We sell to home gardeners who treat shrubs, beds and paths with plant protection liquids and liquid feed.
We need a hand-pumped garden pressure sprayer, 100,000 a year.

1. It takes 5 L at one filling. The owner fills it from a can or bucket without a loose funnel, and can read the contents to the litre.
2. Working pressure is 3 bar. With 5 L inside, one person reaches it in no more than 30 strokes, pushing with no more than 400 N.
3. It releases excess pressure by itself before 4.5 bar. The owner can also vent it by hand. If the filling closure is opened under pressure, the air must escape before the closure comes free.
4. It delivers 0.5 to 1.0 L/min at 3 bar, adjustable without tools from a fine cone to a jet.
5. The nozzle reaches at least 450 mm beyond the hand, and 1.5 m from the tank while the tank stands on the ground.
6. A gloved hand starts and stops the spray with no more than 30 N. Spraying can continue without a constant squeeze, and an accidental start can be blocked.
7. No more than 0.15 L stays behind when the spray runs dry.
8. Empty mass is no more than 1.5 kg. With the spraying part lifted out, it fits under a 500 mm shelf.
9. It is carried full in one hand, with the spraying part parked on it.
10. It stands on a 15% slope, full or empty.
11. It lives outdoors and in sheds, in sun, from −10 to 40 °C.
12. The owner can open the pump and the nozzle for cleaning without tools.

The designer's answer:

**What 3 bar does to a 5 litre tank**

The air needs room above the liquid. A tank of about 6.8 L to the neck leaves 1.5 L of air once 5 L of liquid and 0.3 L of pump are inside. Three bar then takes 3 × 1.5 = 4.5 L of outside air.

The same pressure loads everything that closes the tank. On the 65 mm mean diameter of the neck seal it lifts with 0.3 × 3,318 = 1.0 kN. Carrying 5 L plus the sprayer loads the handle with about 62 N.

**One opening, with the pump as its lid**

A separate filler beside the pump would let the pump stay in place, but it adds a second large pressure closure. I put the pump in the filling neck and blow the funnel, 142 mm across inside, in one with the tank. The pump's handle is also the carrying handle and the wrench for the neck.

The neck thread is 61 × 6 mm with 1.85 mm of overlap a side. Its O-ring leaves the conical seat in the first half turn, while the thread holds for about two and a half. Two slots across the thread, 24 mm wide and 1.3 mm deep in the head's wall, let the air out meanwhile. They leave 1.7 mm of wall and about three quarters of the thread's two turns, which bear 1,000 / 507 = 2 MPa.

**A tank without a flat base**

The tank is blow-moulded HDPE, 205 mm across, with a 4.5 mm wall. Its side carries 0.3 × 100 / 4.5 = 6.7 MPa, against a yield of about 24. A flat base of that thickness would see 0.75 × 0.3 × (98 / 4.5)² = 107 MPa. The base is therefore a dome bulging down between three feet, its middle 10 mm off the ground. The blends at the feet are the highest stressed, at an estimated 16 MPa, still to be tested. At 40 °C HDPE yields near 18 MPa, so the feet need a thicker wall, still to be sized, which adds mass.

Litre marks are moulded on the back. The dip tube is bent so that its strainer stands in one of the feet, where the last liquid gathers.

**A pump between too hard and too slow**

The bore is 36 mm and the stroke 190 mm, which sweeps 193 cm³. That gives 4.5 / 0.193 = 23 strokes, or about 25 with the air left under the piston. The push is 0.3 × 1,018 = 305 N, and about 325 N with friction. A 42 mm bore needs 416 N before friction. A 30 mm bore sweeps 134 cm³ and needs 34 strokes.

The barrel is extruded PP, because its bore must be parallel. Moulded with 0.6 degrees of draft, it would open by 4.3 mm over its 206 mm, and no O-ring follows that. Head and foot are moulded and spin-welded on.

The piston's O-ring is also the inlet valve. It floats in an 8 mm groove, with notches that pass air on the upstroke. A rubber umbrella valve in the foot keeps the tank's air in.

If that valve leaks, 305 N pushes the latched handle up, and carrying adds 62 N. Two lugs under hooks take this to the pump cap, and two spring tabs hold the cap on the head. Pinching the tabs opens the pump.

**Letting pressure go**

A spring presses an O-ring on a 45 degree cone. It seals on a 7.15 mm circle, 40 mm². The preload of 13.1 N lifts at 13.1 / 40 = 0.33 MPa, or 3.3 bar. A red knob on the same stem vents by hand over 3 mm.

**A valve that a glove can work**

Spring and pressure hold the valve shut, and opening it takes about 60 N at the core. A plain push button would pass all of that to the thumb, twice the limit. A lever pushes the core 11.5 mm from its pivot. A hand 70 mm down feels 60 × 11.5 / 70 = 10 N, plus friction.

The lever swings 9.7 degrees and moves the core 1.85 mm. After seal squeeze, play and bending, I estimate 0.7 mm of opening. A red thumb lock holds the lever in for long rows, or blocks it at rest.

**Reach and spray**

The wand is a 9 × 5 mm PP tube, 404.5 mm long, with moulded ends and a 45 degree elbow. From the valve's axis to the nozzle's end it reaches 469 + 61 × cos 45° = 512 mm. The soft PVC hose is 1.2 m long.

Off-centre slots spin the liquid ahead of a 1.2 mm orifice. Unscrewing the cap deepens the swirl chamber and narrows the cone to a jet. A single cross hole in the swirl core, also 1.2 mm, feeds the slots and throttles the jet. Two smaller holes would do the same, but could clog with what the strainer's 0.8 mm slots let through.

**Making 100,000 a year**

- Most pieces are injection-moulded PP, with ribs in place of thick sections. Valve core, pivot pin and lock are acetal.
- Outside threads are formed by split moulds. The shop's moulds have no unscrewing cores, so seven kinds of nut and cap have their inside threads cut on the lathe. The tank's neck is bored, seated and threaded in one chucking.
- Wand tube and dip tube are extruded, and the dip tube is bent warm. Port seals are stamped, the umbrella valve is compression-moulded, and the springs are coiled.
- Twelve O-rings in eight sizes and one DIN 6799 clip are bought. All rubber seals are NBR. Whether they and the acetal valve core withstand the plant protection liquids and feeds has still to be checked against what those contain.

**Order of assembly**

1. Build the relief valve on its stem and screw it on one port.
2. Join strainer, dip tube and connector, feed them through the other port, and clamp connector and hose with the nut.
3. Weld head and foot on the barrel. Pass the rod through the cap, snap on the piston, push it into the barrel and snap the cap home.
4. Fit core, spring and cap in the valve body, then lock, lever and pin.
5. Add hose end, wand, elbow and nozzle.
6. Screw in the pump, park the wand and test at pressure.

**Check against the brief**

1. Filling: met, with 5 L in about 6.8 L and a built-in funnel. Contents: there are five litre marks, but whether the level shows clearly through the 4.5 mm wall is to be tested.
2. Pressure and pumping: about 25 strokes and 325 N, both inside the limits. Friction is to be tested.
3. Release: met at 3.3 bar. Scatter of spring and seat may bring single valves down to 3.0 bar, which leaves no margin over working pressure, so this is to be tested. Hand venting is met. The neck's venting is to be tested on a nearly empty tank, which holds over four times as much air. One narrow slot with 1.9 mm² open would pass 1.5 L/s at most, so 3 × 6.5 L would take over 13 s, and the thread can be undone sooner. The two wide slots have 72 mm² open and pass 72 / 1.9 × 1.5 = 57 L/s at first. That is 19.5 / 57 = 0.3 s at the full rate, and an estimated 1 s as the pressure falls. The two turns left on the thread should take a hand longer.
4. Flow: to be tested, at an estimated 0.6 L/min for the cone and 0.9 for the jet. The ideal jet is 1.13 mm² × 24.5 m/s = 1.7 L/min, and a swirl nozzle passes about 40% of it, 0.7 L/min. The jet, with little swirl, passes some 80%, 1.3 L/min, and would miss by itself. The cross hole passes some 70%, which makes it 0.79 mm² in series with the jet's 0.90 and the cone's 0.45. Together they count as 1 / √(1 / 0.79² + 1 / 0.90²) = 0.59 mm² for the jet, or 0.9 L/min, and 0.39 mm² for the cone, or 0.6 L/min. Adjustment by hand is met.
5. Reach: met, at 512 mm, and about 1.8 m with the hose straight.
6. Trigger: force met, at an estimated 13 N, or 20 N with dry seals. Holding open is to be tested warm: with the worst tolerances and creep at 40 °C, the opening may shrink to 0.07 mm. The lock at rest stops a knock, but a hard squeeze of some 80 N unsnaps it.
7. Remainder: estimated under 0.1 L, to be tested.
8. Mass and height: met as drawn, at 1.30 kg plus 0.07 kg of hose, and 453.5 mm. That leaves 0.13 kg for the thicker feet, pump cap and tabs, to be checked once they are sized.
9. Carrying: missed. The latched handle, with a wand clip on either side, does it in normal use, but the latch can be left half shut. Behind a leaking umbrella valve, the pump cap and the head's tabs reach an estimated 28 MPa, close to PP's yield, with nothing to spare in the heat. Both must be thickened and then tested, which stiffens the pinch, and sized at 40 °C for a relief valve that scatters 0.3 bar upward and lifts only at 3.6 bar: 0.36 × 1,018 + 62 = 428 N.
10. Slope: to be tested. I estimate that it tips at 19% when empty, and later when full.
11. Weather: missed at 40 °C by the tank's feet, until their thicker wall is sized, and otherwise to be tested. The tank and the red acetal are UV-stabilised grades. The relief knob and nozzle cap are red PP, which needs such a grade too and has none named yet.
12. Cleaning: met as drawn, by the pump's tabs and the screwed nozzle. Whether a hand can still pinch the thicker tabs is to be tested.

I accept these weak spots. The plain PP wand is limp: 1 N sideways at the nozzle bends it by some 90 mm. Clipping it in straight takes an estimated 40 to 70 N. The carrying latch has no click. This one I don't accept: lifted half latched, a full tank may drop, so the hooks need a bump that the lugs snap past, to be tested with a full tank lifted short of the click. The bump's height and the hooks' give have still to be worked out. The ports' sealing faces stay as blown and rely on soft flat seals. Parting lines cross the ring grooves of piston, valve core and swirl core, so those moulds must match closely.

The model that follows doesn't have the changes to feet, pump cap with tabs, and latch yet. These three hold up its release, and so does the test of the neck's venting, as each could hurt someone.

design.py (build123d, millimetres) builds the pieces and their assembly, and ends with product, the parts list, where each made piece names the folder of its shop programs. Its other words: bodies: what moves as one, the first standing still; joins: how the copies of a body hold; joints: a tree, each at 0 in the pose drawn; after: joints that move first; holds_by: the pair that keeps a setting, or hand, or load; loose: taken away before the rest moves; stops: copies that meet at the end of a range; followers: pushed along until they touch; springs: their two ends; cables: drawn only; order: each copy with the way it comes from, and how far; show: about six seconds of the product at work; comes_out: pulls right out; pushed: stays until it is moved on; in_place: wound, tied or threaded where it sits; limbs: a latch, tab or flap that bends as part of its piece; yearly: how many are made in a year; spec: the ratings, loads, sizes and flows of such a product; turn: leaves its place by turning. Part 1 of 2:

FILE: design.py
"""Hand-pumped garden sprayer: 5 litres, 3 bar."""
from math import atan2, cos, radians, sin, sqrt, tan

from build123d import *


PLAY, DRAFT, WALL = 0.3, 0.6, 2.5  # running play, least draft, usual moulded wall
SLOPE = tan(radians(DRAFT))
GATE_SINK = 0.5  # room for a gate's vestige
CUT = Mode.SUBTRACT
UP = (Align.CENTER, Align.CENTER, Align.MIN)

# Trapezoidal threads (root, crest, pitch, width of the crest, flank angle, turns), the maker's own
# The outside ones are moulded. The inside ones are cut, as the shop's moulds have no unscrewing cores or blow pins
NECK_THREAD, PORT_THREAD = (57, 61, 6, 2, 15, 2), (16, 18.2, 3, 0.6, 30, 2)
UNION_THREAD, BOSS_THREAD = (21.4, 24, 3, 0.5, 30, 3), (24.8, 27, 3, 0.6, 30, 3)
TIP_THREAD, NOZZLE_THREAD = (14.4, 16.4, 2.5, 0.4, 30, 3), (10.4, 12, 2, 0.3, 30, 3)
THREAD_PLAY = 0.2
# O-rings (bore, cord), fitted greased. Splits that form a groove are matched within 0.03 and leave no flash
NECK_RING, PISTON_RING, RELIEF_RING = (60, 5), (29.74, 3.53), (4.5, 1.5)
UNION_RING, BOSS_RING, TIP_RING, NOZZLE_RING = (15, 2), (18, 2), (7, 1.5), (7, 1.5)
STEM_RING, SEAT_RING = (4.5, 1.8), (6, 2)
GLAND, NECK_GLAND = 0.8, 0.85  # depth of a gland, in cords; the neck ring is tightened by the handle

# Tank: one even wall, where a blown one is thicker toward the neck, which is therefore bored to size
TANK_WALL, BASE_R, NECK_R = 4.5, 102.5, 33
SIDE_Z, SHOULDER_Z, FUNNEL_Z, RIM_Z = 76, 300, 341.5, 386
SIDE_R, SIDE_LEAN, BLOW_R, BLOW_Z = 510, 10.3, 55, 430
BELLY_X, BELLY_Z, BELLY_R, HEEL_Z, HEEL_R = 42, 10, 140, 44, 42  # the base is a deep dome that bears the pressure between the feet
FEET, FOOT_RING, FOOT, FOOT_BLEND = 3, 77, (33, 32, 50), 42  # half-axes of a foot: outward, round the tank, upward
SOLE = 2.5  # flat under each foot, so that the empty sprayer stands at 10 degrees
GRIP_RIBS, GRIP_RIB_Z, GRIP_RIB_PITCH, GRIP_RIB_ARC = 11, 87, 6.7, 58
LEVELS = (59, 92, 126, 162, 204)  # litre marks on the back
EYE_X, EYE_Z, EYE_D, EYE_T = 38.5, 339, 5.5, 3
PORT_X, PORT_Z, PORT_LEAN = 67.5, 300, 45
PORT_D, PORT_BORE, PORT_MOUTH, PORT_NUT_Z = PORT_THREAD[0], 10, 14.5, 5
SEAL_BORE, SEAL_T, SEAL_SET = 11, 2, 1.6  # port seal: its hole, and its thickness free and squeezed
NECK_BORE, NECK_END, SEAT_R, SEAT_SKIM = NECK_THREAD[0] + PLAY, 300, 41, 0.3  # bore and ring seat, turned in one chucking
SEAT_APEX = FUNNEL_Z + (TANK_WALL - SEAT_SKIM) * sqrt(2) - NECK_R  # of the seat's 45 degree cone
SEAT_Z = SEAT_APEX + NECK_THREAD[1] / 2

# Pump
BORE, BARREL_WALL, BARREL_SOCKET = 36, 3.5, 10  # the barrel bears the tank's pressure from outside
LEAD_IN, LEAD_ANGLE, LEAD_BLEND = 2, 20, 2  # the piston ring's lead-in to ISO 3601-2: length, angle and radius into the bore
BARREL_MOUTH = BORE + 2 * LEAD_IN * tan(radians(LEAD_ANGLE))
STROKE, ROD_D, ROD_WEB = 190, 28, 3.2
FLANGE_Z = SEAT_Z + NECK_GLAND * NECK_RING[1] / (2 - sqrt(2))
HEAD_DEPTH, HEAD_THREAD_Z, HEAD_FLANGE, COLLAR_H = 30, -27, 3.4, 15
HEAD_SEAT = (-6, 0.25)  # the neck ring's seat: wider than the thread, so that one unsplit steel forms it
CAP_T, SKIRT_H, GUIDE_L, KEY_W, KEY_H = 3, 14, 47, 7, 3.2
CAP_Z = FLANGE_Z + COLLAR_H + CAP_T
TAB_Y, TAB_T, TAB_W, TAB_SLIT, TAB_TOP, TAB_CATCH = 29.4, 1.9, 16, 1.5, 26, 1.7  # two tabs on the head hold the cap against the piston's thrust
CAP_BARB_W, CAP_BARB_H, TAB_WINDOW_H, TAB_SLOT = 7, 8, 5.6, 4.1
TAB = ((TAB_Y - TAB_T - 0.2, HEAD_FLANGE), (TAB_Y, HEAD_FLANGE), (TAB_Y, TAB_TOP - 1.5), (TAB_Y - 0.7, TAB_TOP), (TAB_Y - TAB_T + 0.1, TAB_TOP))
LUG_R, LUG_W, LUG_H, LUG_LIFT, UNLATCH = 26, 5.5, 10, 1.5, 60
HOOK_IN, HOOK_REACH, POST_T, FENCE_R, CHEEK_X = 18, 7, 5, 23, 13.5
PISTON_H, PISTON_SOCKET, CROWN_T, GROOVE_W = 13, 24, 3.7, 8
ARM_TOP, ARM_W, ARM_CATCH_Z, ROD_BARB_W = 29, 12, 25, 6  # two arms on the piston hold it on the rod
PISTON_Z = CAP_Z - GUIDE_L - STROKE - PISTON_H
FLOOR_Z = PISTON_Z - 4 - WALL
BARREL_D, BARREL_L = BORE + 2 * BARREL_WALL, FLANGE_Z - HEAD_DEPTH - FLOOR_Z - WALL
UMBRELLA_D, UMBRELLA_STEM, AIR_HOLES, AIR_RING = 22, 4, 4, 6

# Handle
HANDLE_Z, HANDLE_H, HANDLE_W, FLANGE_T = 389, 64.5, 26, 2.5
HAND_W, HAND_Z, HAND_H = 110, 12, 36
CLIP_X, CLIP_Z, WAND_LEAN = 84.5, 41, 12
CATCHES, CATCH = ((85.5, 46, 10), (88.5, 36, -4)), 0.4  # the clips' upper and lower barbs (x, z, length)
JAW_RELIEF = (CLIP_X + (CLIP_Z - CATCHES[1][1]) * tan(radians(WAND_LEAN)), CATCHES[1][1])  # the seat runs straight down behind the lower barbs
JAW_T, JAW_RIB, JAW_GRIP = 1.5, 7.6, 0.15  # the jaws are drawn as moulded: the wand springs them open
SLOTS, SLOT_PITCH, ROD_DISCS = 4, 6.4, 5

# Nuts: length, depth inside, body (mouth, top), ribs (count, width, over them at the knee and at the top), knee
PORT_NUT = (16, 13.1, (23, 21.2), (8, 3, 26, 21.8), 2.5)
RELIEF_BODY = (PORT_NUT[0], PORT_MOUTH + SEAL_SET - PORT_NUT_Z, *PORT_NUT[2:])
UNION_NUT = (21.5, 18, (31.5, 28), (8, 3.4, 36, 30.5), 5.5)
SPRING_CAP = (19.5, 16.5, (31.5, 29.8), (8, 3.2, 35, 31.5), 1)
ELBOW_NUT = (17, 15, (21, 20), (6, 4.5, 24.5, 23), 1)
NOZZLE_NUT = (17, 15, (20.5, 20), (8, 2.2, 23, 22), 1)
NOZZLE_CAP = (23.5, 20.5, (16.5, 15), (12, 1.6, 18.5, 16.6), 1)
NOZZLE_COLLAR = 6  # plain above the ribs

# Relief valve, along its port
KNOB_D, KNOB_Z, RELIEF_SEAT_Z = 29, 33, 25
RELIEF_STEM, RELIEF_FLAT, RELIEF_BORE, RELIEF_LIFT = 4.4, 1.7, 5.9, 3
RELIEF_SPRING = dict(wire=0.8, outer=7.2, active_coils=12, free_length=31.5, fitted_length=20)  # 13 N on a 7.15 seat: it lifts at 3.3 bar
RETAINER_T, CLIP_GROOVE, CLIP_D, CLIP_T = 2.5, 3.2, 7, 0.6  # DIN 6799 E-clip
RETAINER_Z = PORT_MOUTH + SEAL_SET - RELIEF_SPRING["fitted_length"] - RETAINER_T
RELIEF_RING_Z = RELIEF_SEAT_Z - 0.05
STEM_SEAT_Z = RELIEF_RING_Z - 1  # the ring's seat starts here: wider than the stem, so that one unsplit steel forms it

# Hose and dip tube
HOSE_D = 8.7
CONE_D, CONE_L = (9.6, 9.2), 5.5  # in each nut: it squeezes the hose's wall by a quarter over both barbs
BARB_D, BARBS, BARB_L, TAIL_BORE = 7, (1.8, 4.4), 10, 2.9
DIP_D, DIP_BORE, DIP_GRIP = 7.3, 5.3, 14
DIP_LEAD, DIP_R, DIP_BEND, DIP_ROLL, DIP_DROP = 26, 40, 49, -11, 245  # straight, heat-set bend, and straight down into a foot
STRAINER_D, STRAINER_L, STRAINER_GRIP, STRAINER_SLOT = 9.4, 18, 6, 0.8  # finer than the orifice
STRAINER_ROOM = ((0, STRAINER_GRIP), (DIP_D / 2, STRAINER_GRIP), (DIP_D / 2 - 0.3, 3), (DIP_D / 2 - 0.18, 2.6), (DIP_D / 2 - 0.2, 0),
                 (3, 0), (2.8, STRAINER_GRIP - STRAINER_L + 1.3), (0, STRAINER_GRIP - STRAINER_L + 1.3))

# Trigger valve: z along the wand, x along the valve core toward the lever
WAND_D, WAND_BORE, WAND_ROLL, VALVE_DROP = 9, 5, -28, 193
WAND_NUT_Z, HOSE_NUT_Z, SPRING_CAP_X = 23.5, -129.5, -23
UNION_FLANGE, UNION_BORE, SOCKET_L = 3.5, 15.2, 13
UNION_END = UNION_NUT[1] - UNION_FLANGE
BOSS_X, GUIDE_X, GRIP_D, GRIP_W = -5, 13, (16, 19.4), 24
POCKETS, POCKET_PITCH, POCKET_Z = 10, 12.2, -7
CHAMBER_X, CHAMBER_D, CORE_D, WAIST_D, STEM_GROOVES = -8, 17.8, 7.2, 4.5, (6.8, 10.2)
THROAT_D, THROAT_X, INLET_Z = 8.6, 2.7, -6  # the stem rings pass the outlet untouched
SEAT_RING_X, CORE_FOOT_X, CORE_TIP_X, SPRING_SEAT = -7.4, -10.6, 28, 1
VALVE_SPRING = dict(wire=1.1, outer=9.4, active_coils=9, free_length=44.5,  # 36 N shut it against dry stem rings
                    fitted_length=CORE_FOOT_X - SPRING_CAP_X + SPRING_CAP[1] + SPRING_SEAT)
PIVOT_X, PIVOT_Z, PIN_D, LUG_HALF = 10, 10.5, 5, 10
PIN_END, PIN_FLATS, PIN_SLIT, PIN_SLIT_Y = 4, 3, 1.8, 9  # the pin's flat end keys its slit in line with the load
LEVER_TOP, LEVER_NOSE, LEVER_L, LEVER_W, LEVER_OPEN = 10.5, 5, 138, 26, 8.5
LEVER_SWING, LEVER_PLAY = 9.7, 1.5  # degrees from rest: in to the grip, and out to the core's head
PAD_Z, PAD_R, STOP_Z, EAR_R, EAR_Y = -11.5, 1.3, -124, 5, 14.2
YOKE_W, YOKE_END, YOKE_T, YOKE_H = 8.4, -16.2, 1.8, 3.8  # ribs round the core's shoulder tie the lever's pad to its cheeks
LOCK_X, LOCK_Z, LOCK_SWING, LOCK_HOOK, LOCK_AXLE, LOCK_HALF = 8.5, -36, 30, 5.25, 4, 10.8
LOCK_WINDOW, THUMB_W, HOOK_W = (17.6, 7.4), 10, 5
DETENT_L, DETENT_Y, DETENT_T, DETENT_W, PIP_H, DETENT_LIFT = 9.5, 7.5, 1, 3.2, 1.1, 0.8  # the lock's two spring arms

# Wand tip and nozzle
TIP_Z, ELBOW_NUT_Z, BEND_Z, BEND, BEND_ROLL = 420, 449, 469, 45, -47
TIP_END, TIP_BORE, TIP_FLANGE, ELBOW_NECK, ELBOW_BEAD = 10, 6.8, 2.5, 12, 13.1
NOZZLE_NUT_Z, NOZZLE_CAP_Z, ORIFICE = 19, 8.5, 1.2
NOZZLE_RING_Z, NOZZLE_BORE, SWIRL_BORE = 22, 9.5, 4.2
ELBOW_LEG = BEND_Z - ELBOW_NUT_Z - TIP_END
TUBE_Z = WAND_NUT_Z + UNION_NUT[1] - SOCKET_L
TUBE_L = TIP_Z + SOCKET_L - TUBE_Z

# Places
FLIP, ALONG_X = Rot(180, 0, 0), Rot(0, 90, 0)
OUTLET = Pos(PORT_X, 0, PORT_Z) * Rot(0, PORT_LEAN, 0)
VENT = Rot(0, 0, 180) * OUTLET
VALVE = Pos(-CLIP_X, 0, HANDLE_Z + CLIP_Z) * Rot(0, WAND_LEAN, 0) * Pos(0, 0, -VALVE_DROP) * Rot(0, 0, WAND_ROLL)
OPEN = Pos(PIVOT_X, 0, PIVOT_Z) * Rot(0, -LEVER_OPEN, 0)
SQUEEZED = OPEN * Rot(0, LEVER_SWING, 0)
LEVER = VALVE * OPEN
LOCK = LEVER * Pos(LOCK_X, 0, LOCK_Z)
LOCK_OFF = LOCK * Rot(0, LOCK_SWING, 0)
HOSE_END = VALVE * Pos(0, 0, HOSE_NUT_Z) * FLIP
WAND_END = VALVE * Pos(0, 0, WAND_NUT_Z)
BOSS = VALVE * Pos(SPRING_CAP_X, 0, 0) * Rot(0, -90, 0)
ELBOW = VALVE * Pos(0, 0, BEND_Z) * Rot(0, 0, BEND_ROLL) * Rot(0, BEND, 0)
WAND_LEG = Rot(0, 180 - BEND, 0)
NOZZLE = ELBOW * Pos(0, 0, NOZZLE_NUT_Z + TIP_END)
DIP = OUTLET * Pos(0, 0, PORT_MOUTH + SEAL_SET) * Rot(0, 0, DIP_ROLL)
DIP_END = DIP * Pos(DIP_R, 0, -DIP_LEAD) * Rot(0, -DIP_BEND, 0) * Pos(-DIP_R, 0, -DIP_DROP)


def at(place, x=0, y=0, z=0):
    return tuple((place * Pos(x, y, z)).position)


def way(place, x=0, y=0, z=1):
    return tuple((place * Pos(x, y, z)).position - place.position)


def lift(z):
    return Pos(0, 0, z)


def outline(*points):
    """A face through (x, z) points."""
    return Face(Wire.make_polygon([(x, 0, z) for x, z in points]))


def turned(*points, place=Pos(), mode=Mode.ADD):
    """Revolves a half section of (radius, height) points."""
    return add(place * Solid.revolve(outline(*points), 360, Axis.Z), mode=mode)


def cored(d, z0, z1, place=Pos()):
    """A cored hole, d across at z0, that widens by its draft toward z1."""
    return turned((0, z0), (d / 2, z0), (d / 2 + SLOPE * abs(z1 - z0), z1), (0, z1), place=place, mode=CUT)


def gland(ring, z, place=Pos()):
    """A recess in an end face at z, tight enough to keep its O-ring."""
    return cored(ring[0] + 2 * ring[1] - 0.2, z - GLAND * ring[1], z, place)


def groove(z, root, ring, outer):
    """The corners of an O-ring groove about z, for a half section."""
    half = 0.68 * ring[1]
    return (outer, z - half), (root, z - half), (root, z + half), (outer, z + half)


def helix(thread, turns, play=0):
    """The numbered turns of a thread, turn 0 from half a pitch above z = 0; with play, the groove that it runs in."""
    root, crest, pitch, width, flank, _ = thread
    inner, outer, tip = root / 2 - 0.1, crest / 2 + play, (width + play) / 2
    foot = tip + (outer - inner) * tan(radians(flank))
    section = outline((inner, -foot), (outer, -tip), (outer, tip), (inner, foot))
    turn = Solid.sweep(section, Wire([Edge.make_helix(pitch, pitch, root / 2)]), is_frenet=True)
    return [Pos(0, 0, (k + 0.5) * pitch) * turn for k in turns]


def outside_thread(thread, place):
    """Raises a thread for a nut whose mouth lies at place."""
    for turn in helix(thread, range(thread[5])):
        add(place * turn)


def run_out(thread):
    """Diameter, start and end of the groove in which a nut's thread ends."""
    end = (thread[5] + 0.5) * thread[2]
    return thread[1] + 3 * THREAD_PLAY, end - thread[2] / 3, end + thread[2]


def inside_thread(thread):
    """Cuts the thread into the nut being built."""
    d, start, end = run_out(thread)
    turned((0, start), (d / 2, start), (d / 2, end), (0, end), mode=CUT)
    for turn in helix(thread, range(-1, thread[5]), THREAD_PLAY):
        add(turn, mode=CUT)


def side_radius(z):
    """Of the tank, on the arc of its side or of its heel."""
    heel = HEEL_Z + HEEL_R * tan(atan2(BASE_R - BELLY_X, HEEL_Z - BELLY_Z) / 2)
    r, widest = (SIDE_R, SIDE_Z) if z > heel else (HEEL_R, heel)
    return BASE_R - r + sqrt(r**2 - (z - widest) ** 2)


def tank_form(inset=0):
    """The blown shape, with the dome that is trimmed off the funnel; with an inset, the room inside it."""
    knee, dome = SIDE_Z + SIDE_R * tan(radians(SIDE_LEAN / 2)), RIM_Z + 16
    shoulder = BASE_R - (SHOULDER_Z - knee) * tan(radians(SIDE_LEAN))
    body = [(0, BELLY_Z, 0), (BELLY_X, BELLY_Z, BELLY_R), (BASE_R, HEEL_Z, HEEL_R), (BASE_R, knee, SIDE_R), (shoulder, SHOULDER_Z, 24),
            (NECK_R, SHOULDER_Z + 12, 11), (NECK_R, FUNNEL_Z, 2), (NECK_R + dome - FUNNEL_Z, dome, 10), (BLOW_R, dome + 16, 6), (BLOW_R, BLOW_Z + 10, 0),
            (0, BLOW_Z + 10, 0)]
    port = [(0, -16, 0), (11.8, -16, 0), (11.8, 0, 1.3), (9.5, 0, 0), (9.5, 3, 0), (PORT_D / 2, PORT_NUT_Z - 0.3, 0), (PORT_D / 2, PORT_MOUTH, 0),
            (0, PORT_MOUTH, 0)]
    with BuildPart() as form:
        for corners, places in ((body, [Rot(0, 0, 45)]), (port, [OUTLET, VENT])):
            with BuildSketch(mode=Mode.PRIVATE) as section:
                Polygon(*[c[:2] for c in corners], align=None)
                for r, z, radius in corners:
                    if radius:
                        fillet(section.vertices().sort_by_distance((r, z))[0], radius)
                if inset:
                    mirror(about=Plane.YZ)
                    offset(amount=-inset)
                    if corners is port:
                        Rectangle(PORT_BORE, 2 * PORT_MOUTH + 2)  # drilled through
                    split(bisect_by=Plane.YZ)
            add([place * Solid.revolve(Plane.XZ * section.face(), 360, Axis.Z) for place in places])
        fillet(form.edges(Select.NEW), 1 + inset)
        a, b, c = (half - inset for half in FOOT)
        foot = (Rot(90, 0, 0) * Solid.make_sphere(1)).transform_geometry(Matrix([[a, 0, 0, 0], [0, b, 0, 0], [0, 0, c, 0]]))
        with Locations((0, 0, FOOT[2] - SOLE)), PolarLocations(FOOT_RING, FEET, 90):
            add(Rot(0, 0, 180) * foot)
        fillet([e for e in form.edges(Select.NEW) if e.geom_type == GeomType.BSPLINE], FOOT_BLEND + inset)
        split(bisect_by=Plane.XY.offset(inset))
    return form.part


def tank_outside():
    """The form with all that the mould raises on it."""
    with BuildPart() as tank:
        add(tank_form())
        ribs = [(GRIP_RIB_Z + k * GRIP_RIB_PITCH, side, GRIP_RIB_ARC) for k in range(GRIP_RIBS) for side in (0, 180)]
        beads = []
        for z, side, arc in ribs + [(z, 135, 16) for z in LEVELS]:
            section = Face(Wire.make_circle(1.5, Plane((side_radius(z) - 0.9, 0, z), x_dir=(-1, 0, 0), z_dir=(0, 1, 0))))
            beads.append(Rot(0, 0, side - arc / 2) * Solid.revolve(section, arc, Axis.Z))
        add(beads)
        with BuildSketch(Plane.XZ) as eyes:
            Polygon((NECK_R - 1, EYE_Z - 15), (EYE_X + 9, EYE_Z - 6), (EYE_X + 8, EYE_Z + 7), (EYE_X + 3.5, EYE_Z + 14), (NECK_R - 1, EYE_Z + 4), align=None)
            fillet(eyes.vertices().sort_by(Axis.X)[-2:], 9)
            with Locations((EYE_X, EYE_Z)):
                Circle(EYE_D / 2, mode=CUT)
            mirror(about=Plane.YZ)
        extrude(amount=EYE_T / 2, both=True)
        for port in (OUTLET, VENT):
            outside_thread(PORT_THREAD, port * Pos(0, 0, PORT_NUT_Z))
    return tank.part


def make_tank():
    with BuildPart() as tank:
        add(tank_outside())
        add(tank_form(TANK_WALL), mode=CUT)
        split(bisect_by=Plane.XY.offset(RIM_Z), keep=Keep.BOTTOM)
        # Bore, seat and thread for the pump; the thread runs out above and below the neck
        bore = NECK_BORE / 2
        turned((0, NECK_END), (bore, NECK_END), (bore, SEAT_APEX + bore), (SEAT_R, SEAT_APEX + SEAT_R), (SEAT_R, RIM_Z), (0, RIM_Z), mode=CUT)
        for turn in helix(NECK_THREAD, range(-4, 4), THREAD_PLAY):
            add(Pos(0, 0, FLANGE_Z + HEAD_THREAD_Z) * turn, mode=CUT)
    return tank.part


def make_cylinder():
    # The pump's barrel keeps the smooth bore of its extrusion
    # A one-piece barrel needs a core without draft, which the shop's moulds don't take; head and foot are therefore welded on
    with BuildPart() as cylinder:
        with BuildSketch():
            Circle(BARREL_D / 2)
            Circle(BORE / 2, mode=CUT)
        extrude(amount=BARREL_L)
        # Both ends have the ring's lead-in, so that the barrel is welded in either way up
        for end in (Pos(), lift(BARREL_L) * FLIP):
            turned((0, 0), (BARREL_MOUTH / 2, 0), (BORE / 2, LEAD_IN), (0, LEAD_IN), place=end, mode=CUT)
        fillet(cylinder.edges().filter_by(GeomType.CIRCLE).group_by(SortBy.RADIUS)[0], LEAD_BLEND)
    return cylinder.part

def make_pump_foot():
    # Closes the barrel, and is the check valve's seat
    outer, height = BARREL_D / 2 + WALL, WALL + BARREL_SOCKET
    with BuildPart() as foot:
        turned((0, 0), (outer - 1, 0), (outer, 1), (outer + BARREL_SOCKET * 2 * SLOPE, height), (0, height))
        cored(BARREL_D, WALL, height)
        Cylinder(UMBRELLA_STEM / 2, WALL, align=UP, mode=CUT)
        with PolarLocations(AIR_RING, AIR_HOLES, 45):
            Cylinder(1.25, WALL, align=UP, mode=CUT)
    return foot.part

def make_pump_head():
    # Screws into the neck. Its throat centres the piston, and passes the ring unsqueezed to the barrel's lead-in; z = 0 under the flange
    root, head, throat, mouth = NECK_THREAD[0] / 2, NECK_THREAD[1] / 2, BARREL_MOUTH / 2 - 0.1, -HEAD_DEPTH - BARREL_SOCKET
    flange, sleeve = head + FLANGE_Z - SEAT_Z - 0.3, BARREL_D / 2 + WALL
    low, high = HEAD_SEAT
    with BuildPart() as part:
        turned((0, mouth), (sleeve, mouth), (sleeve + 0.3, -HEAD_DEPTH - 1.5), (root, -HEAD_DEPTH + 2), (root, -8), (head + 0.1, low), (head + 0.2, -0.1),
               (flange, high), (flange, 2.6), (head, HEAD_FLANGE), (head, COLLAR_H - 0.6), (head - 0.6, COLLAR_H), (0, COLLAR_H))
        turned((0, COLLAR_H), (head - 3, COLLAR_H), (head - 3.3, -3.5), (root - 3, -7), (root - 3.4, 4 - HEAD_DEPTH), (root - 4.6, 3 - HEAD_DEPTH),
               (throat + 1.4, 2.8 - HEAD_DEPTH), (throat, 0.5 - HEAD_DEPTH), (throat, -HEAD_DEPTH), (0, -HEAD_DEPTH), mode=CUT)
        cored(BARREL_D, -HEAD_DEPTH, mouth)
        outside_thread(NECK_THREAD, Pos(0, 0, HEAD_THREAD_Z))
        # Tabs with a window each: pinched together, they let the cap go
        with Locations((0, 0, HEAD_FLANGE)):
            Box(TAB_W + 2 * TAB_SLIT, 2 * flange, TAB_TOP, align=UP, mode=CUT)
        with BuildSketch(Plane.YZ):
            Polygon(*TAB, align=None)
            mirror(about=Plane.YZ)
        extrude(amount=TAB_W / 2, both=True)
        with Locations((0, 0, COLLAR_H + CAP_T + 0.1 - TAB_WINDOW_H)):
            Box(CAP_BARB_W + 0.6, 2 * flange, TAB_WINDOW_H, align=UP, mode=CUT)
        with Locations((0, 0, COLLAR_H)):  # notches for the cap's keys
            Box(2 * flange, KEY_W, 2 * KEY_H + 0.4, mode=CUT)
        with BuildPart(mode=CUT):  # two wide slots vent the tank before the thread lets go
            turned((root - 1.3, -HEAD_DEPTH), (head + 1, -HEAD_DEPTH), (head + 1, -9), (root - 1.3, -9))
            Box(24, 4 * head, 4 * HEAD_DEPTH, mode=Mode.INTERSECT)
    return part.part


def make_umbrella_valve():
    # Check valve, z = 0 under the pump's foot; its rim is drawn into the seat that it presses on
    rim, stem = UMBRELLA_D / 2, UMBRELLA_STEM / 2
    with BuildPart() as valve:
        turned((0, -2.6), (4, -2.4), (rim, -0.7), (rim, 0.45), (rim - 1.2, 0.45), (4, -0.6), (3.2, 0), (stem, 0), (stem, WALL), (stem + 0.7, WALL),
               (stem + 0.7, WALL + 1), (1.2, WALL + 3), (0, WALL + 3))
    return valve.part


def make_pump_cap():
    # Keyed to the pump's head, it guides the rod and carries the latch hooks; z = 0 on its top
    collar, guide, rim = NECK_THREAD[1] / 2, (ROD_D + 2 * PLAY) / 2, -SKIRT_H
    skirt, roof = collar + 0.2, LUG_H + LUG_LIFT
    with BuildPart() as cap:
        turned((guide + 0.7, -GUIDE_L), (guide + 2.3, -GUIDE_L), (guide + 2.9, -CAP_T), (skirt, -CAP_T), (skirt + 0.2, rim), (skirt + CAP_T + 0.2, rim),
               (skirt + CAP_T, -1), (skirt + CAP_T - 1, 0), (guide + GUIDE_L * SLOPE, 0), (guide, 1.5 - GUIDE_L))
        with BuildSketch(Plane.XY.offset(-CAP_T)):
            with PolarLocations(collar - 1.2, 2):
                Rectangle(4, KEY_W - 0.4)
        extrude(amount=-KEY_H, taper=DRAFT)
        # Slots for the head's tabs, with a barb in each that runs down into the skirt
        with BuildSketch(Plane.XY.offset(-CAP_T)), PolarLocations(TAB_Y + 0.2 - TAB_SLOT / 2, 2, 90):
            Rectangle(TAB_SLOT, TAB_W + 0.6)
        extrude(amount=CAP_T, taper=1, mode=CUT)
        with BuildSketch(Plane.YZ):
            Polygon((TAB_Y - TAB_CATCH, 0), (TAB_Y - TAB_CATCH, -1.5), (skirt + 0.3, -CAP_BARB_H), (skirt + 0.3, 0), align=None)
            mirror(about=Plane.YZ)
        extrude(amount=CAP_BARB_W / 2, both=True)
        # Hooks and unscrewing posts. A fence backs each post, and keeps the lugs from seating anywhere but in their entry
        with BuildSketch():
            for side in (0, 180):
                with Locations(Rot(0, 0, side)), Locations((HOOK_IN - 0.3, -LUG_W / 2 - POST_T)):
                    Rectangle(LUG_R - HOOK_IN + 4.3, HOOK_REACH + LUG_W / 2 + POST_T - 0.3, align=Align.MIN)
                with Locations(Rot(0, 0, side + UNLATCH)), Locations((HOOK_IN, LUG_W / 2)):
                    Rectangle(LUG_R - HOOK_IN, 3.5, align=Align.MIN)
                SlotArc(Edge.make_circle(FENCE_R - WALL / 2, start_angle=UNLATCH + 14, end_angle=164), WALL, rotation=side)
        extrude(amount=roof + 3.5, taper=1)
        for side in (0, 180):
            add(Rot(0, 0, side) * hook_pocket(), mode=CUT)
    return cap.part


def hook_pocket():
    """The room under a latch hook, open through the cap as an air inlet; a ridge keeps the lifted lug in."""
    roof = LUG_H + LUG_LIFT
    with BuildPart() as pocket:
        with BuildSketch(Plane.YZ.offset(HOOK_IN - 0.4)):
            Polygon((-LUG_W / 2 - 0.1, -CAP_T), (HOOK_REACH + 0.2, -CAP_T), (HOOK_REACH - 0.3, roof), (HOOK_REACH - 1.5, LUG_H + 0.4),
                    (LUG_W / 2 + 1.5, LUG_H + 0.4), (LUG_W / 2 + 0.4, roof), (-LUG_W / 2 + 0.03, roof), align=None)
        extrude(amount=LUG_R - HOOK_IN + 1.2)
        add(Solid.extrude(outline((HOOK_IN - 0.4, -CAP_T), (LUG_R + 0.8, -CAP_T), (LUG_R + 0.6, roof), (HOOK_IN - 0.2, roof)),
                          (0, 40, 0)).translate((0, -20, 0)), mode=Mode.INTERSECT)
    return pocket.part


def piston_socket():
    """The room in the piston and between its arms, with a dimple that clears the gate on the rod's tip."""
    socket, dimple = PISTON_SOCKET / 2, CROWN_T - GATE_SINK
    return Solid.revolve(outline((0, dimple), (2, dimple), (3, CROWN_T + 0.15), (socket, CROWN_T + 0.6), (socket + SLOPE * (ARM_TOP - CROWN_T), ARM_TOP),
                                 (0, ARM_TOP)), 360, Axis.Z)


def make_piston():
    # Snaps on the rod. Its ring is the inlet valve: it clings to the bore, free of the tapered groove until the downstroke
    flange, root, arm = BORE / 2 - PLAY, BORE / 2 - 0.86 * PISTON_RING[1], ROD_D / 2 - 0.1
    with BuildPart() as piston:
        turned((0, PISTON_H), (arm, PISTON_H), (arm, ARM_TOP - 2), (arm - 0.7, ARM_TOP), (0, ARM_TOP))
        Box(ARM_W, BORE, ARM_TOP, align=UP, mode=Mode.INTERSECT)
        with Locations((0, 0, ARM_CATCH_Z - 1.8)):
            Box(ROD_BARB_W + 0.6, BORE, 3.8, mode=CUT)
        turned((0, 0), (flange - 0.6, 0), (flange, 0.6), (flange, WALL), (root - 1.2, WALL), (root, GROOVE_W), (root, WALL + GROOVE_W),
               (flange, WALL + GROOVE_W), (flange, PISTON_H), (0, PISTON_H))
        add(piston_socket(), mode=CUT)
        with PolarLocations(flange, 2, 90):  # air passes the ring here on the upstroke
            Box(2 * (flange - root + 1.4), 6, 2 * (WALL + 3), mode=CUT)
            Box(2.4, 6, 2 * PISTON_H, mode=CUT)
    return piston.part


def make_handle():
    """Loop, wand clips, latch lugs and rod in one; z = 0 under the loop."""
    half, tip, lug = HANDLE_W / 2, PISTON_Z + CROWN_T - HANDLE_Z, CAP_Z - HANDLE_Z
    rod, plug, waist = ROD_D / 2, PISTON_SOCKET / 2 - 0.15, PISTON_Z + ARM_TOP + 4.5 - HANDLE_Z
    face, mouth = Plane.XZ.offset(half), WAND_D / 2 - JAW_GRIP
    with BuildPart() as handle:
        with BuildSketch(Plane.XZ, mode=Mode.PRIVATE) as loop:
            with BuildLine():
                Polyline((67, 10), (66, 0), (-66, 0), (-67, 10))
                for s in (1, -1):
                    RadiusArc((s * 67, 10), (s * 79, 29.5), s * 26)
                    Line((s * 79, 29.5), (s * 75.5, 54.3))
                ThreePointArc((-75.5, 54.3), (0, HANDLE_H), (75.5, 54.3))
            make_face()
            fillet(loop.vertices().group_by(Axis.Y)[0], 5)
        with BuildSketch(face, mode=Mode.PRIVATE) as hand:
            with Locations((0, HAND_Z + HAND_H / 2)):
                Rectangle(HAND_W, HAND_H)
            fillet(hand.vertices().group_by(Axis.Y)[-1], 9)
            fillet(hand.vertices().group_by(Axis.Y)[0], 12)
        with BuildSketch(face, mode=Mode.PRIVATE) as pockets:
            offset(loop.sketch_local, -FLANGE_T)
            offset(hand.sketch_local, FLANGE_T, mode=CUT)
            with GridLocations(HAND_W + FLANGE_T, 0, 2, 1):
                Rectangle(FLANGE_T, 2 * HAND_H, mode=CUT)
            Rectangle((SLOTS + 1) * SLOT_PITCH, 2 * HAND_Z, mode=CUT)
            with Locations((0, HAND_Z / 2)), GridLocations(SLOT_PITCH, 0, SLOTS, 1):
                RectangleRounded(3.4, HAND_Z - 4, 0.8)
        extrude(loop.sketch, half, taper=1)
        extrude(hand.sketch, -half, taper=1, mode=CUT)
        fillet(handle.faces().sort_by(Axis.Y)[0].edges(), 1.4)
        extrude(pockets.sketch, ROD_WEB / 2 - half, taper=DRAFT, mode=CUT)
        mirror(about=Plane.XZ)
        # Wand clips: two jaws with flared lips and three ribs
        clip = Plane(Pos(-CLIP_X, 0, CLIP_Z) * Rot(0, WAND_LEAN, 0)).offset(-20)
        with BuildPart(mode=Mode.PRIVATE) as jaws:
            with BuildSketch(Plane.XZ):
                Polygon((-74, 54.3), (-90, 49.8), (-94.5, 32), (-77.5, 30), align=None)
            extrude(amount=JAW_RIB, both=True, taper=1.5)
            with BuildPart(mode=CUT):
                with BuildSketch(face):
                    Polygon((-75.5, 51.7), (-98, 45.3), (-98, 43), (-76.8, 43), align=None)
                    Polygon((-77, 41), (-98, 41), (-98, 34.6), (-78.2, 32.3), align=None)
                extrude(amount=1 - half, taper=1)
                mirror(about=Plane.XZ)
                with BuildSketch(clip):
                    Circle(mouth + JAW_T)
                    Polygon((0, mouth + JAW_T), (-14, 6.4), (-14, -6.4), (0, -mouth - JAW_T), align=None)
                extrude(amount=40, mode=CUT)
            with BuildPart(mode=CUT):
                with BuildSketch(clip):
                    Circle(mouth)
                    Polygon((0, mouth), (-4, mouth + 0.05), (-12, mouth + 1), (-12, -mouth - 1), (-4, -mouth - 0.05), (0, -mouth), align=None)
                extrude(amount=40)
                x, z = JAW_RELIEF
                turned((0, z), (mouth + 0.05, z), (mouth + 0.15, z - 8), (0, z - 8), place=Pos(-x, 0, 0))
                for x, z, length in CATCHES:
                    for y in (1, -1):
                        turned((0, 0), (2, 0), (1.9, length), (0, length), place=Pos(-x, y * (WAND_D / 2 - CATCH + 2), z), mode=CUT)
        with PolarLocations(0, 2):
            add(jaws.part)
        # Rod: a cross with stiffening discs, latch lugs and a plug for the piston
        with BuildPart():
            with BuildSketch(Plane.XY.offset(tip)):
                Rectangle(ROD_D, ROD_WEB)
                Polygon((-1.75, 0), (-1.55, -rod), (1.55, -rod), (1.75, 0), (1.55, rod), (-1.55, rod), align=None)
            extrude(amount=1 - tip)
            turned((0, tip + 1), (plug - 0.8, tip + 1), (plug - 0.8, waist - 2), (rod, waist), (rod, -2), (half - 1, 1), (0, 1), mode=Mode.INTERSECT)
            turned((0, tip), (plug - 0.8, tip + 0.6), (plug, tip + 1.6), (plug, tip + 3.4), (0, tip + 4))
            with BuildSketch(Plane.YZ.shift_origin((0, 0, PISTON_Z + ARM_CATCH_Z - HANDLE_Z))):
                Polygon((0, 0.15), (plug + 1.2, 0), (plug + 1.2, -0.4), (plug - 0.3, -2.3), (0, -2.45), align=None)
                mirror(about=Plane.YZ)
            extrude(amount=ROD_BARB_W / 2, both=True)
            for z, r in [(PISTON_Z + PISTON_H - 1.5 - HANDLE_Z, plug)] + [(waist + 2 + k * (lug - waist - 4) / ROD_DISCS, rod) for k in range(ROD_DISCS + 1)]:
                turned((0, z - 1.3), (r, z - 0.7), (r, z + 0.7), (0, z + 1.3))
        with BuildSketch(Plane.XZ):
            Polygon((-LUG_R, lug), (LUG_R, lug), (LUG_R, lug + LUG_H), (rod + 2, lug + LUG_H), (rod - 1, lug + LUG_H + 6), (1 - rod, lug + LUG_H + 6),
                    (-rod - 2, lug + LUG_H), (-LUG_R, lug + LUG_H), align=None)
        extrude(amount=LUG_W / 2, both=True, taper=DRAFT)
        with BuildSketch(Plane.XZ):  # cheeks that carry the handle's torque down to the lugs
            with Locations((0, (lug + 1) / 2)), GridLocations(2 * CHEEK_X, 0, 2, 1):
                Rectangle(3, 1 - lug)
        extrude(amount=8.5, both=True, taper=DRAFT)
    return handle.part


def nut(sizes, bore, hole=0, plain=1.2):
    """A ribbed nut as moulded, with its mouth on z = 0."""
    length, depth, (mouth, top), (count, width, wide, narrow), knee = sizes
    with BuildPart() as part:
        turned((0, 0), (mouth / 2 - knee / 4, 0), (mouth / 2, knee), (top / 2, length - 1), (top / 2 - 1, length), (0, length))
        with BuildPart(mode=Mode.PRIVATE) as rib:
            for z, d, w in ((0.2, mouth - knee / 2 + 0.6, 0.85 * width), (knee, wide, width), (knee + 2.2, wide - 0.1, 0.97 * width),
                            (length - plain, narrow, 0.75 * width)):
                with BuildSketch(Plane((d / 2 - 2, 0, z))):
                    RectangleRounded(4, w, 0.5)
            loft(ruled=True)
        with PolarLocations(0, count):
            add(rib.part)
        cored(bore, depth, 0)
        if hole:
            cored(hole, depth, length)
    return part.part


def minor(thread):
    """The bore of a nut."""
    return thread[0] + THREAD_PLAY


def hose_cone(sizes):
    """Gives the nut being built its collar, and the cone that clamps the hose on its tail."""
    length, depth = sizes[:2]
    top = depth + CONE_L
    turned((0, length), (6.8, length), (5.9, top), (0, top))
    turned((0, depth), (CONE_D[0] / 2 + 0.6, depth), (CONE_D[0] / 2, depth + 1), (CONE_D[1] / 2, top), (0, top), mode=CUT)


def make_port_nut(threaded=True):
    with BuildPart() as part:
        add(nut(PORT_NUT, minor(PORT_THREAD)))
        hose_cone(PORT_NUT)
        if threaded:
            inside_thread(PORT_THREAD)
    return part.part


def make_relief_body(threaded=True):
    length, depth = RELIEF_BODY[:2]
    seat, bore = RELIEF_SEAT_Z - PORT_NUT_Z, RELIEF_BORE / 2
    with BuildPart() as body:
        add(nut(RELIEF_BODY, minor(PORT_THREAD)))
        turned((0, length), (5.4, length), (5, seat), (0, seat))
        turned((0, depth), (bore, depth), (bore + 0.1, seat - 0.9), (bore + 1, seat), (0, seat), mode=CUT)
        if threaded:
            inside_thread(PORT_THREAD)
    return body.part


def make_union_nut(threaded=True):
    with BuildPart() as part:
        add(nut(UNION_NUT, minor(UNION_THREAD)))
        hose_cone(UNION_NUT)
        if threaded:
            inside_thread(UNION_THREAD)
    return part.part


def make_spring_cap(threaded=True):
    depth = SPRING_CAP[1]
    with BuildPart() as cap:
        add(nut(SPRING_CAP, minor(BOSS_THREAD)))
        cored(VALVE_SPRING["outer"] + PLAY, depth + SPRING_SEAT, depth)  # centres the spring
        if threaded:
            inside_thread(BOSS_THREAD)
    return cap.part


def make_elbow_nut(threaded=True):
    with BuildPart() as part:
        add(nut(ELBOW_NUT, minor(TIP_THREAD), ELBOW_NECK + 0.2))
        if threaded:
            inside_thread(TIP_THREAD)
    return part.part


def make_nozzle_nut(threaded=True):
    with BuildPart() as part:
        add(nut(NOZZLE_NUT, minor(TIP_THREAD), NOZZLE_THREAD[1] + PLAY))
        if threaded:
            inside_thread(TIP_THREAD)
    return part.part


def make_nozzle_cap(threaded=True):
    length, depth = NOZZLE_CAP[:2]
    with BuildPart() as cap:
        add(nut(NOZZLE_CAP, NOZZLE_BORE, plain=NOZZLE_COLLAR))
        hole, lead = minor(NOZZLE_THREAD) / 2, run_out(NOZZLE_THREAD)[2] + 0.8  # the ring passes the thread untouched
        turned((0, 0), (hole + 0.1, 0), (hole, lead), (NOZZLE_BORE / 2, lead + 0.8), (0, lead + 0.8), mode=CUT)
        turned((0, depth), (1.8, depth), (ORIFICE / 2, depth + 1), (ORIFICE / 2, length - 1.2), (4.4, length - 0.8), (5, length), (0, length), mode=CUT)
        if threaded:
            inside_thread(NOZZLE_THREAD)
    return cap.part


def make_relief_stem():
    # Dished knob and solid stem. The ring is stretched on a seat under the shoulder, and a groove takes the clip under the retainer
    stem, knob, shoulder = RELIEF_STEM / 2, KNOB_D / 2, RELIEF_RING_Z + 0.7
    home, clip, seat = RETAINER_Z + RETAINER_T + 0.2, RETAINER_Z - CLIP_T, RELIEF_RING[0] / 2 + 0.05
    with BuildPart() as part:
        turned((0, clip - 3), (stem - 0.5, clip - 3), (stem, clip - 2.4), (stem, clip), (CLIP_GROOVE / 2, clip), (CLIP_GROOVE / 2, RETAINER_Z + 0.1),
               (stem, RETAINER_Z + 0.1), (stem, STEM_SEAT_Z - 0.5), (seat, STEM_SEAT_Z), (seat, shoulder), (4.4, shoulder),
               (4.4, shoulder + 1.5), (9, shoulder + 1.7), (10.5, KNOB_Z - 2.6), (knob, KNOB_Z - 1.6), (knob, KNOB_Z - 0.4), (knob - 0.4, KNOB_Z),
               (9, KNOB_Z), (7.5, shoulder + 4.1), (0, shoulder + 4.1))
        with Locations((-RELIEF_FLAT, 0, home)):  # keys the retainer
            Box(2, RELIEF_STEM, home - clip + 3, align=(Align.MAX, Align.CENTER, Align.MAX), mode=CUT)
    return part.part


def make_retainer():
    # Seats the relief spring; its two prongs end the knob's travel
    height, outer, inner = RETAINER_T + RELIEF_SPRING["fitted_length"] - RELIEF_LIFT, PORT_BORE / 2 - 0.25, RELIEF_SPRING["outer"] / 2 + 0.1
    hole = RELIEF_STEM / 2 + 0.1
    with BuildPart() as part:
        turned((hole, 0), (outer, 0), (outer - 0.18, height), (inner + 0.16, height), (inner, RETAINER_T), (hole + 0.03, RETAINER_T))
        with BuildSketch(Plane.XZ):
            Polygon((-1.8, RETAINER_T), (1.8, RETAINER_T), (2, height), (-2, height), align=None)
        extrude(amount=outer + 1, both=True, mode=CUT)
        with Locations((-RELIEF_FLAT - 0.1, 0)):
            Box(1, 3, RETAINER_T, align=(Align.MAX, Align.CENTER, Align.MIN))
        with GridLocations(0, 2 * outer, 1, 2):  # air passes here
            Box(3.6, 2 * (outer - inner + 0.1), RETAINER_T, align=UP, mode=CUT)
    return part.part


def make_clip():
    with BuildPart() as clip:
        with BuildSketch():
            Circle(CLIP_D / 2)
            Circle(CLIP_GROOVE / 2, mode=CUT)
            Rectangle(CLIP_D, 2.7, align=(Align.MAX, Align.CENTER), mode=CUT)
        extrude(amount=CLIP_T)
    return clip.part


def make_port_seal():
    with BuildPart() as seal:
        with BuildSketch():
            Circle(PORT_D / 2)
            Circle(SEAL_BORE / 2, mode=CUT)
        extrude(amount=SEAL_T)
    return seal.part


def barb(z):
    """The half section of a hose tail that rises from z."""
    crest, root = BARB_D / 2, BARB_D / 2 - 0.4
    return (root, z), *[(r, z + h) for h in BARBS for r in (root, crest)], (TAIL_BORE / 2 + 0.75, z + BARB_L), (TAIL_BORE / 2, z + BARB_L)


def gate_flat(r, height):
    """A drafted flat on a flange's rim, which keeps the gate's vestige clear of the nut that turns round it."""
    crest, end = r - GATE_SINK, r - GATE_SINK - 2 * SLOPE * r
    add(Solid.extrude(Face(Wire.make_polygon([(crest, 0, 0), (end, -r, 0), (2 * r, 0, 0), (end, r, 0)])), (0, 0, height)), mode=CUT)


def make_tank_connector():
    # Barbed for the hose above its flange and for the dip tube below
    flange, spigot = PORT_NUT[1] - RELIEF_BODY[1], DIP_BORE / 2 + 0.1
    with BuildPart() as part:
        turned((TAIL_BORE / 2, -DIP_GRIP), (spigot - 0.3, -DIP_GRIP), (spigot + 0.3, 5 - DIP_GRIP), (spigot, 5 - DIP_GRIP), (spigot + 0.3, 10 - DIP_GRIP),
               (spigot, 10 - DIP_GRIP),
               (spigot, 0), (PORT_D / 2 - 0.1, 0), (PORT_D / 2 - 0.1, flange), *barb(flange), (TAIL_BORE / 2 - 0.15, 0))
        gate_flat(PORT_D / 2 - 0.1, flange)
    return part.part

def make_grip_connector():
    # Hose tail under the grip's union nut
    flange, spigot = UNION_THREAD[0] / 2 - 0.1, UNION_BORE / 2 - 2 * PLAY
    with BuildPart() as part:
        turned((spigot - 2, -5), (spigot - 0.5, -5), (spigot - 4 * SLOPE, -4), (spigot, 0), (flange, 0), (flange, UNION_FLANGE), *barb(UNION_FLANGE),
               (TAIL_BORE / 2 - 0.15, 1.5), (spigot - 2.2, 0))
    return part.part

def make_dip_tube():
    # Its bend is heat-set, so that it hangs clear of the pump and ends in a foot
    with BuildPart() as tube:
        with BuildLine(Plane.XZ) as path:
            lead = Line((0, 0), (0, -DIP_LEAD))
            bend = JernArc(lead @ 1, lead % 1, DIP_R, DIP_BEND)
            PolarLine(bend @ 1, DIP_DROP, DIP_BEND - 90)
        with BuildSketch():
            Circle(DIP_D / 2)
            Circle(DIP_BORE / 2, mode=CUT)
        sweep(path=path.wire())
    return tube.part


def make_strainer():
    # A slotted cup over the dip tube's end, z = 0 at that end; its tapered top finds the port when it is drawn out
    outer, floor = STRAINER_D / 2, STRAINER_GRIP - STRAINER_L
    with BuildPart() as part:
        turned((0, floor), (outer - 0.5, floor), (outer, STRAINER_GRIP / 2), (DIP_D / 2 + 0.4, STRAINER_GRIP), (0, STRAINER_GRIP))
        turned(*STRAINER_ROOM, mode=CUT)
        with BuildSketch(Plane.XZ):
            with Locations((0, floor / 2 - 1)), GridLocations(2.6, 0, 2, 1):
                Trapezoid(STRAINER_SLOT, -floor - 2, 89.4)
        extrude(amount=outer, both=True, mode=CUT)
    return part.part


def grip_radius(z):
    return (GRIP_D[0] + (GRIP_D[1] - GRIP_D[0]) * z / HOSE_NUT_Z) / 2


def spigot_end(thread, z, length):
    """The half section of the end that carries a thread, from the nut's mouth at z."""
    root = thread[0] / 2
    return (root, z - 1), (root, z + length), (0, z + length)


def make_valve_body():
    boss, bore = Rot(0, -90, 0), CORE_D + PLAY
    boss_end, boss_r = SPRING_CAP[1] - SPRING_CAP_X, BOSS_THREAD[1] / 2
    hook_x, hook_z = round(at(SQUEEZED, LOCK_X - LOCK_HOOK + 0.4, 0, LOCK_Z)[0], 1), PIVOT_Z + LOCK_Z + 0.55
    with BuildPart() as body:
        # Grip: a half-round bar, pocketed to ribs, under the inlet tube
        with BuildSketch():
            with Locations((BOSS_X - 1, 0)):
                Circle(GRIP_W / 2)
            Polygon((BOSS_X + 0.3, 0), (BOSS_X, -GRIP_W), (GRIP_W, 0), (BOSS_X, GRIP_W), align=None, mode=CUT)
        extrude(amount=HOSE_NUT_Z)
        with BuildPart(mode=CUT):
            with BuildSketch(Plane.XZ.offset(GRIP_W / 2 + 1)):
                with Locations([(BOSS_X - 10, POCKET_Z - k * POCKET_PITCH) for k in range(POCKETS)]):
                    Rectangle(16, POCKET_PITCH - 2)
            extrude(amount=-GRIP_W / 2, taper=1)
            with BuildSketch(Plane.XZ.offset(GRIP_W / 2 + 1)), Locations((0, POCKET_Z - POCKETS * POCKET_PITCH)):
                Rectangle(2 * GRIP_W, POCKET_PITCH - 2)
            extrude(amount=-GRIP_W / 2 - 1, taper=1)
            mirror(about=Plane.XZ)
        turned((0, 0), (5, 0), (grip_radius(-5), 5), (grip_radius(HOSE_NUT_Z), -HOSE_NUT_Z - 2), *spigot_end(UNION_THREAD, -HOSE_NUT_Z, UNION_END), place=FLIP)
        turned((0, 0), (5.5, 0), (6.5, WAND_NUT_Z - 9), (14, WAND_NUT_Z - 5.5), (14, WAND_NUT_Z - 4), (UNION_THREAD[0] / 2, WAND_NUT_Z - 3.3),
               *spigot_end(UNION_THREAD, WAND_NUT_Z, UNION_END))
        turned((0, -GUIDE_X), (6, -GUIDE_X), (6.5, -BOSS_X - 1), (boss_r, -BOSS_X), (boss_r, -SPRING_CAP_X - 1.5),
               *spigot_end(BOSS_THREAD, -SPRING_CAP_X, SPRING_CAP[1]), place=boss)
        with BuildSketch(Plane.XZ):
            with Locations((PIVOT_X, PIVOT_Z)):
                Circle(EAR_R - 0.5)
        extrude(amount=LUG_HALF, both=True, taper=1)
        # Catch for the lock, and a web from the pivot to the collar
        with BuildSketch(Plane.XZ):
            Polygon((7, hook_z - 15), (hook_x + WALL, hook_z - 8), (hook_x + WALL, hook_z), (hook_x, hook_z), (hook_x, hook_z - 5), (7, hook_z - 5), align=None)
            Polygon((4, 5), (PIVOT_X, 5), (hook_x + WALL, PIVOT_Z + 4), (hook_x + WALL, WAND_NUT_Z - 4.5), (4, WAND_NUT_Z - 4.5), align=None)
        extrude(amount=2.2, both=True)
        # Passages: inlet, feed, spring chamber, seat, core bore and outlet
        inlet, outlet = UNION_END - HOSE_NUT_Z, WAND_NUT_Z + UNION_END
        turned((0, -INLET_Z), (5.5, -INLET_Z), (UNION_BORE / 2, inlet), (0, inlet), place=FLIP, mode=CUT)
        turned((0, 0), (2.2, 0), (3, WAND_NUT_Z - 8), (UNION_BORE / 2 - 0.2, WAND_NUT_Z - 2), (UNION_BORE / 2, outlet), (0, outlet), mode=CUT)
        turned((0, -GUIDE_X), (bore / 2, -GUIDE_X), (bore / 2, -THROAT_X - 1.2), (THROAT_D / 2, -THROAT_X), (THROAT_D / 2, -CHAMBER_X - 1.4),
               (THROAT_D / 2 + 1.4, -CHAMBER_X), (0, -CHAMBER_X), place=boss, mode=CUT)
        cored(CHAMBER_D, -CHAMBER_X, boss_end, boss)
        with BuildSketch(Plane.YZ.offset(CHAMBER_X)), Locations((0, INLET_Z - 1.45)):
            SlotOverall(5, 2.4)
        extrude(amount=4.5, taper=DRAFT, mode=CUT)
        gland(UNION_RING, inlet, FLIP)
        gland(UNION_RING, outlet)
        gland(BOSS_RING, boss_end, boss)
        for side in (-LUG_HALF, LUG_HALF):
            cored(PIN_D + 0.2, 0, side, Pos(PIVOT_X, 0, PIVOT_Z) * Rot(90, 0, 0))
        outside_thread(UNION_THREAD, lift(WAND_NUT_Z))
        outside_thread(UNION_THREAD, lift(HOSE_NUT_Z) * FLIP)
        outside_thread(BOSS_THREAD, boss * lift(-SPRING_CAP_X))
    return body.part


def make_valve_core():
    # Along z, which is the valve's x. The lever rests on the shoulder and has play under the head, so the seat always shuts
    stem, waist, seat = CORE_D / 2, WAIST_D / 2, SEAT_RING[0] / 2
    shoulder, slack = at(OPEN, LEVER_TOP - WALL, 0, PAD_Z)[0] - PAD_R, radians(LEVER_OPEN + LEVER_PLAY)
    head = PIVOT_X + LEVER_TOP / cos(slack) + (PIVOT_Z + stem) * tan(slack)
    with BuildPart() as core:
        turned((0, SEAT_RING_X), (1.4, SEAT_RING_X - 0.4), (1.6, CORE_FOOT_X - 5), (stem - 0.6, CORE_FOOT_X - 5), (stem - 0.3, CORE_FOOT_X), (5.6, CORE_FOOT_X),
               (5.6, SEAT_RING_X - 0.9), (seat, SEAT_RING_X - 0.9), (seat, SEAT_RING_X + 0.8), (seat + 0.7, SEAT_RING_X + 1.1), (seat + 0.7, SEAT_RING_X + 1.6),
               (waist, SEAT_RING_X + 3), (waist, 3), (stem, 4.4), *[p for z in STEM_GROOVES for p in groove(z, waist, STEM_RING, stem)],
               (stem, GUIDE_X + 0.4), (waist, GUIDE_X + 0.6), (waist, shoulder - 2.4), (stem, shoulder - 2), (stem, shoulder), (1.8, shoulder),
               (1.8, head), (stem, head), (stem, CORE_TIP_X - 1), (stem - 1, CORE_TIP_X), (0, CORE_TIP_X))
        cored(3, CORE_TIP_X - 2.8, CORE_TIP_X)  # the head is cored against sinking
    return core.part


def lever_form(inset):
    """The lever's channel as a solid: square over the valve, round in the hand."""
    sections = []
    for z, radius in ((LEVER_NOSE + 3, 1.2), (LOCK_Z - 5, 1.2), (LOCK_Z - 15, 6.5), (LOCK_Z - 30, 10), (-LEVER_L - 3, 10)):
        with BuildSketch(mode=Mode.PRIVATE) as section:
            half = LEVER_W / 2 - inset
            Polygon((-15, -half - 0.15), (LEVER_TOP - inset, -half + 0.25), (LEVER_TOP - inset, half - 0.25), (-15, half + 0.15), align=None)
            fillet(section.vertices().group_by(Axis.X)[-1], max(radius - inset, 0.4))
        sections.append(Pos(0, 0, z) * section.face().outer_wire())
    return Solid.make_loft(sections, ruled=True)


def lever_side():
    """The lever's outline from the side, as a solid across its width."""
    with BuildPart() as side:
        with BuildSketch(Plane.XZ):
            with BuildLine():
                Polyline((-2.5, -LEVER_L), (LEVER_TOP + 1, 0.3 - LEVER_L), (LEVER_TOP + 1, LEVER_NOSE - 0.1), (0, LEVER_NOSE + 0.1), (-1, 0), (-1, LOCK_Z + 7),
                         (-10, LOCK_Z - 1), (-10, -75))
                TangentArc((-10, -75), (-2.5, -LEVER_L), tangent=(0, -1))
            make_face()
            Circle(EAR_R)
        extrude(amount=LEVER_W, both=True)
    return side.part


def pin_eye():
    """The hole in the lever's far ear, for the pin's flat end."""
    with BuildPart() as eye:
        with BuildSketch(Plane.XZ.offset(-LUG_HALF)):
            Rectangle(PIN_FLATS + 0.2, PIN_END + 0.2)
        extrude(amount=LUG_HALF - EAR_Y, taper=-DRAFT)
    return eye.part
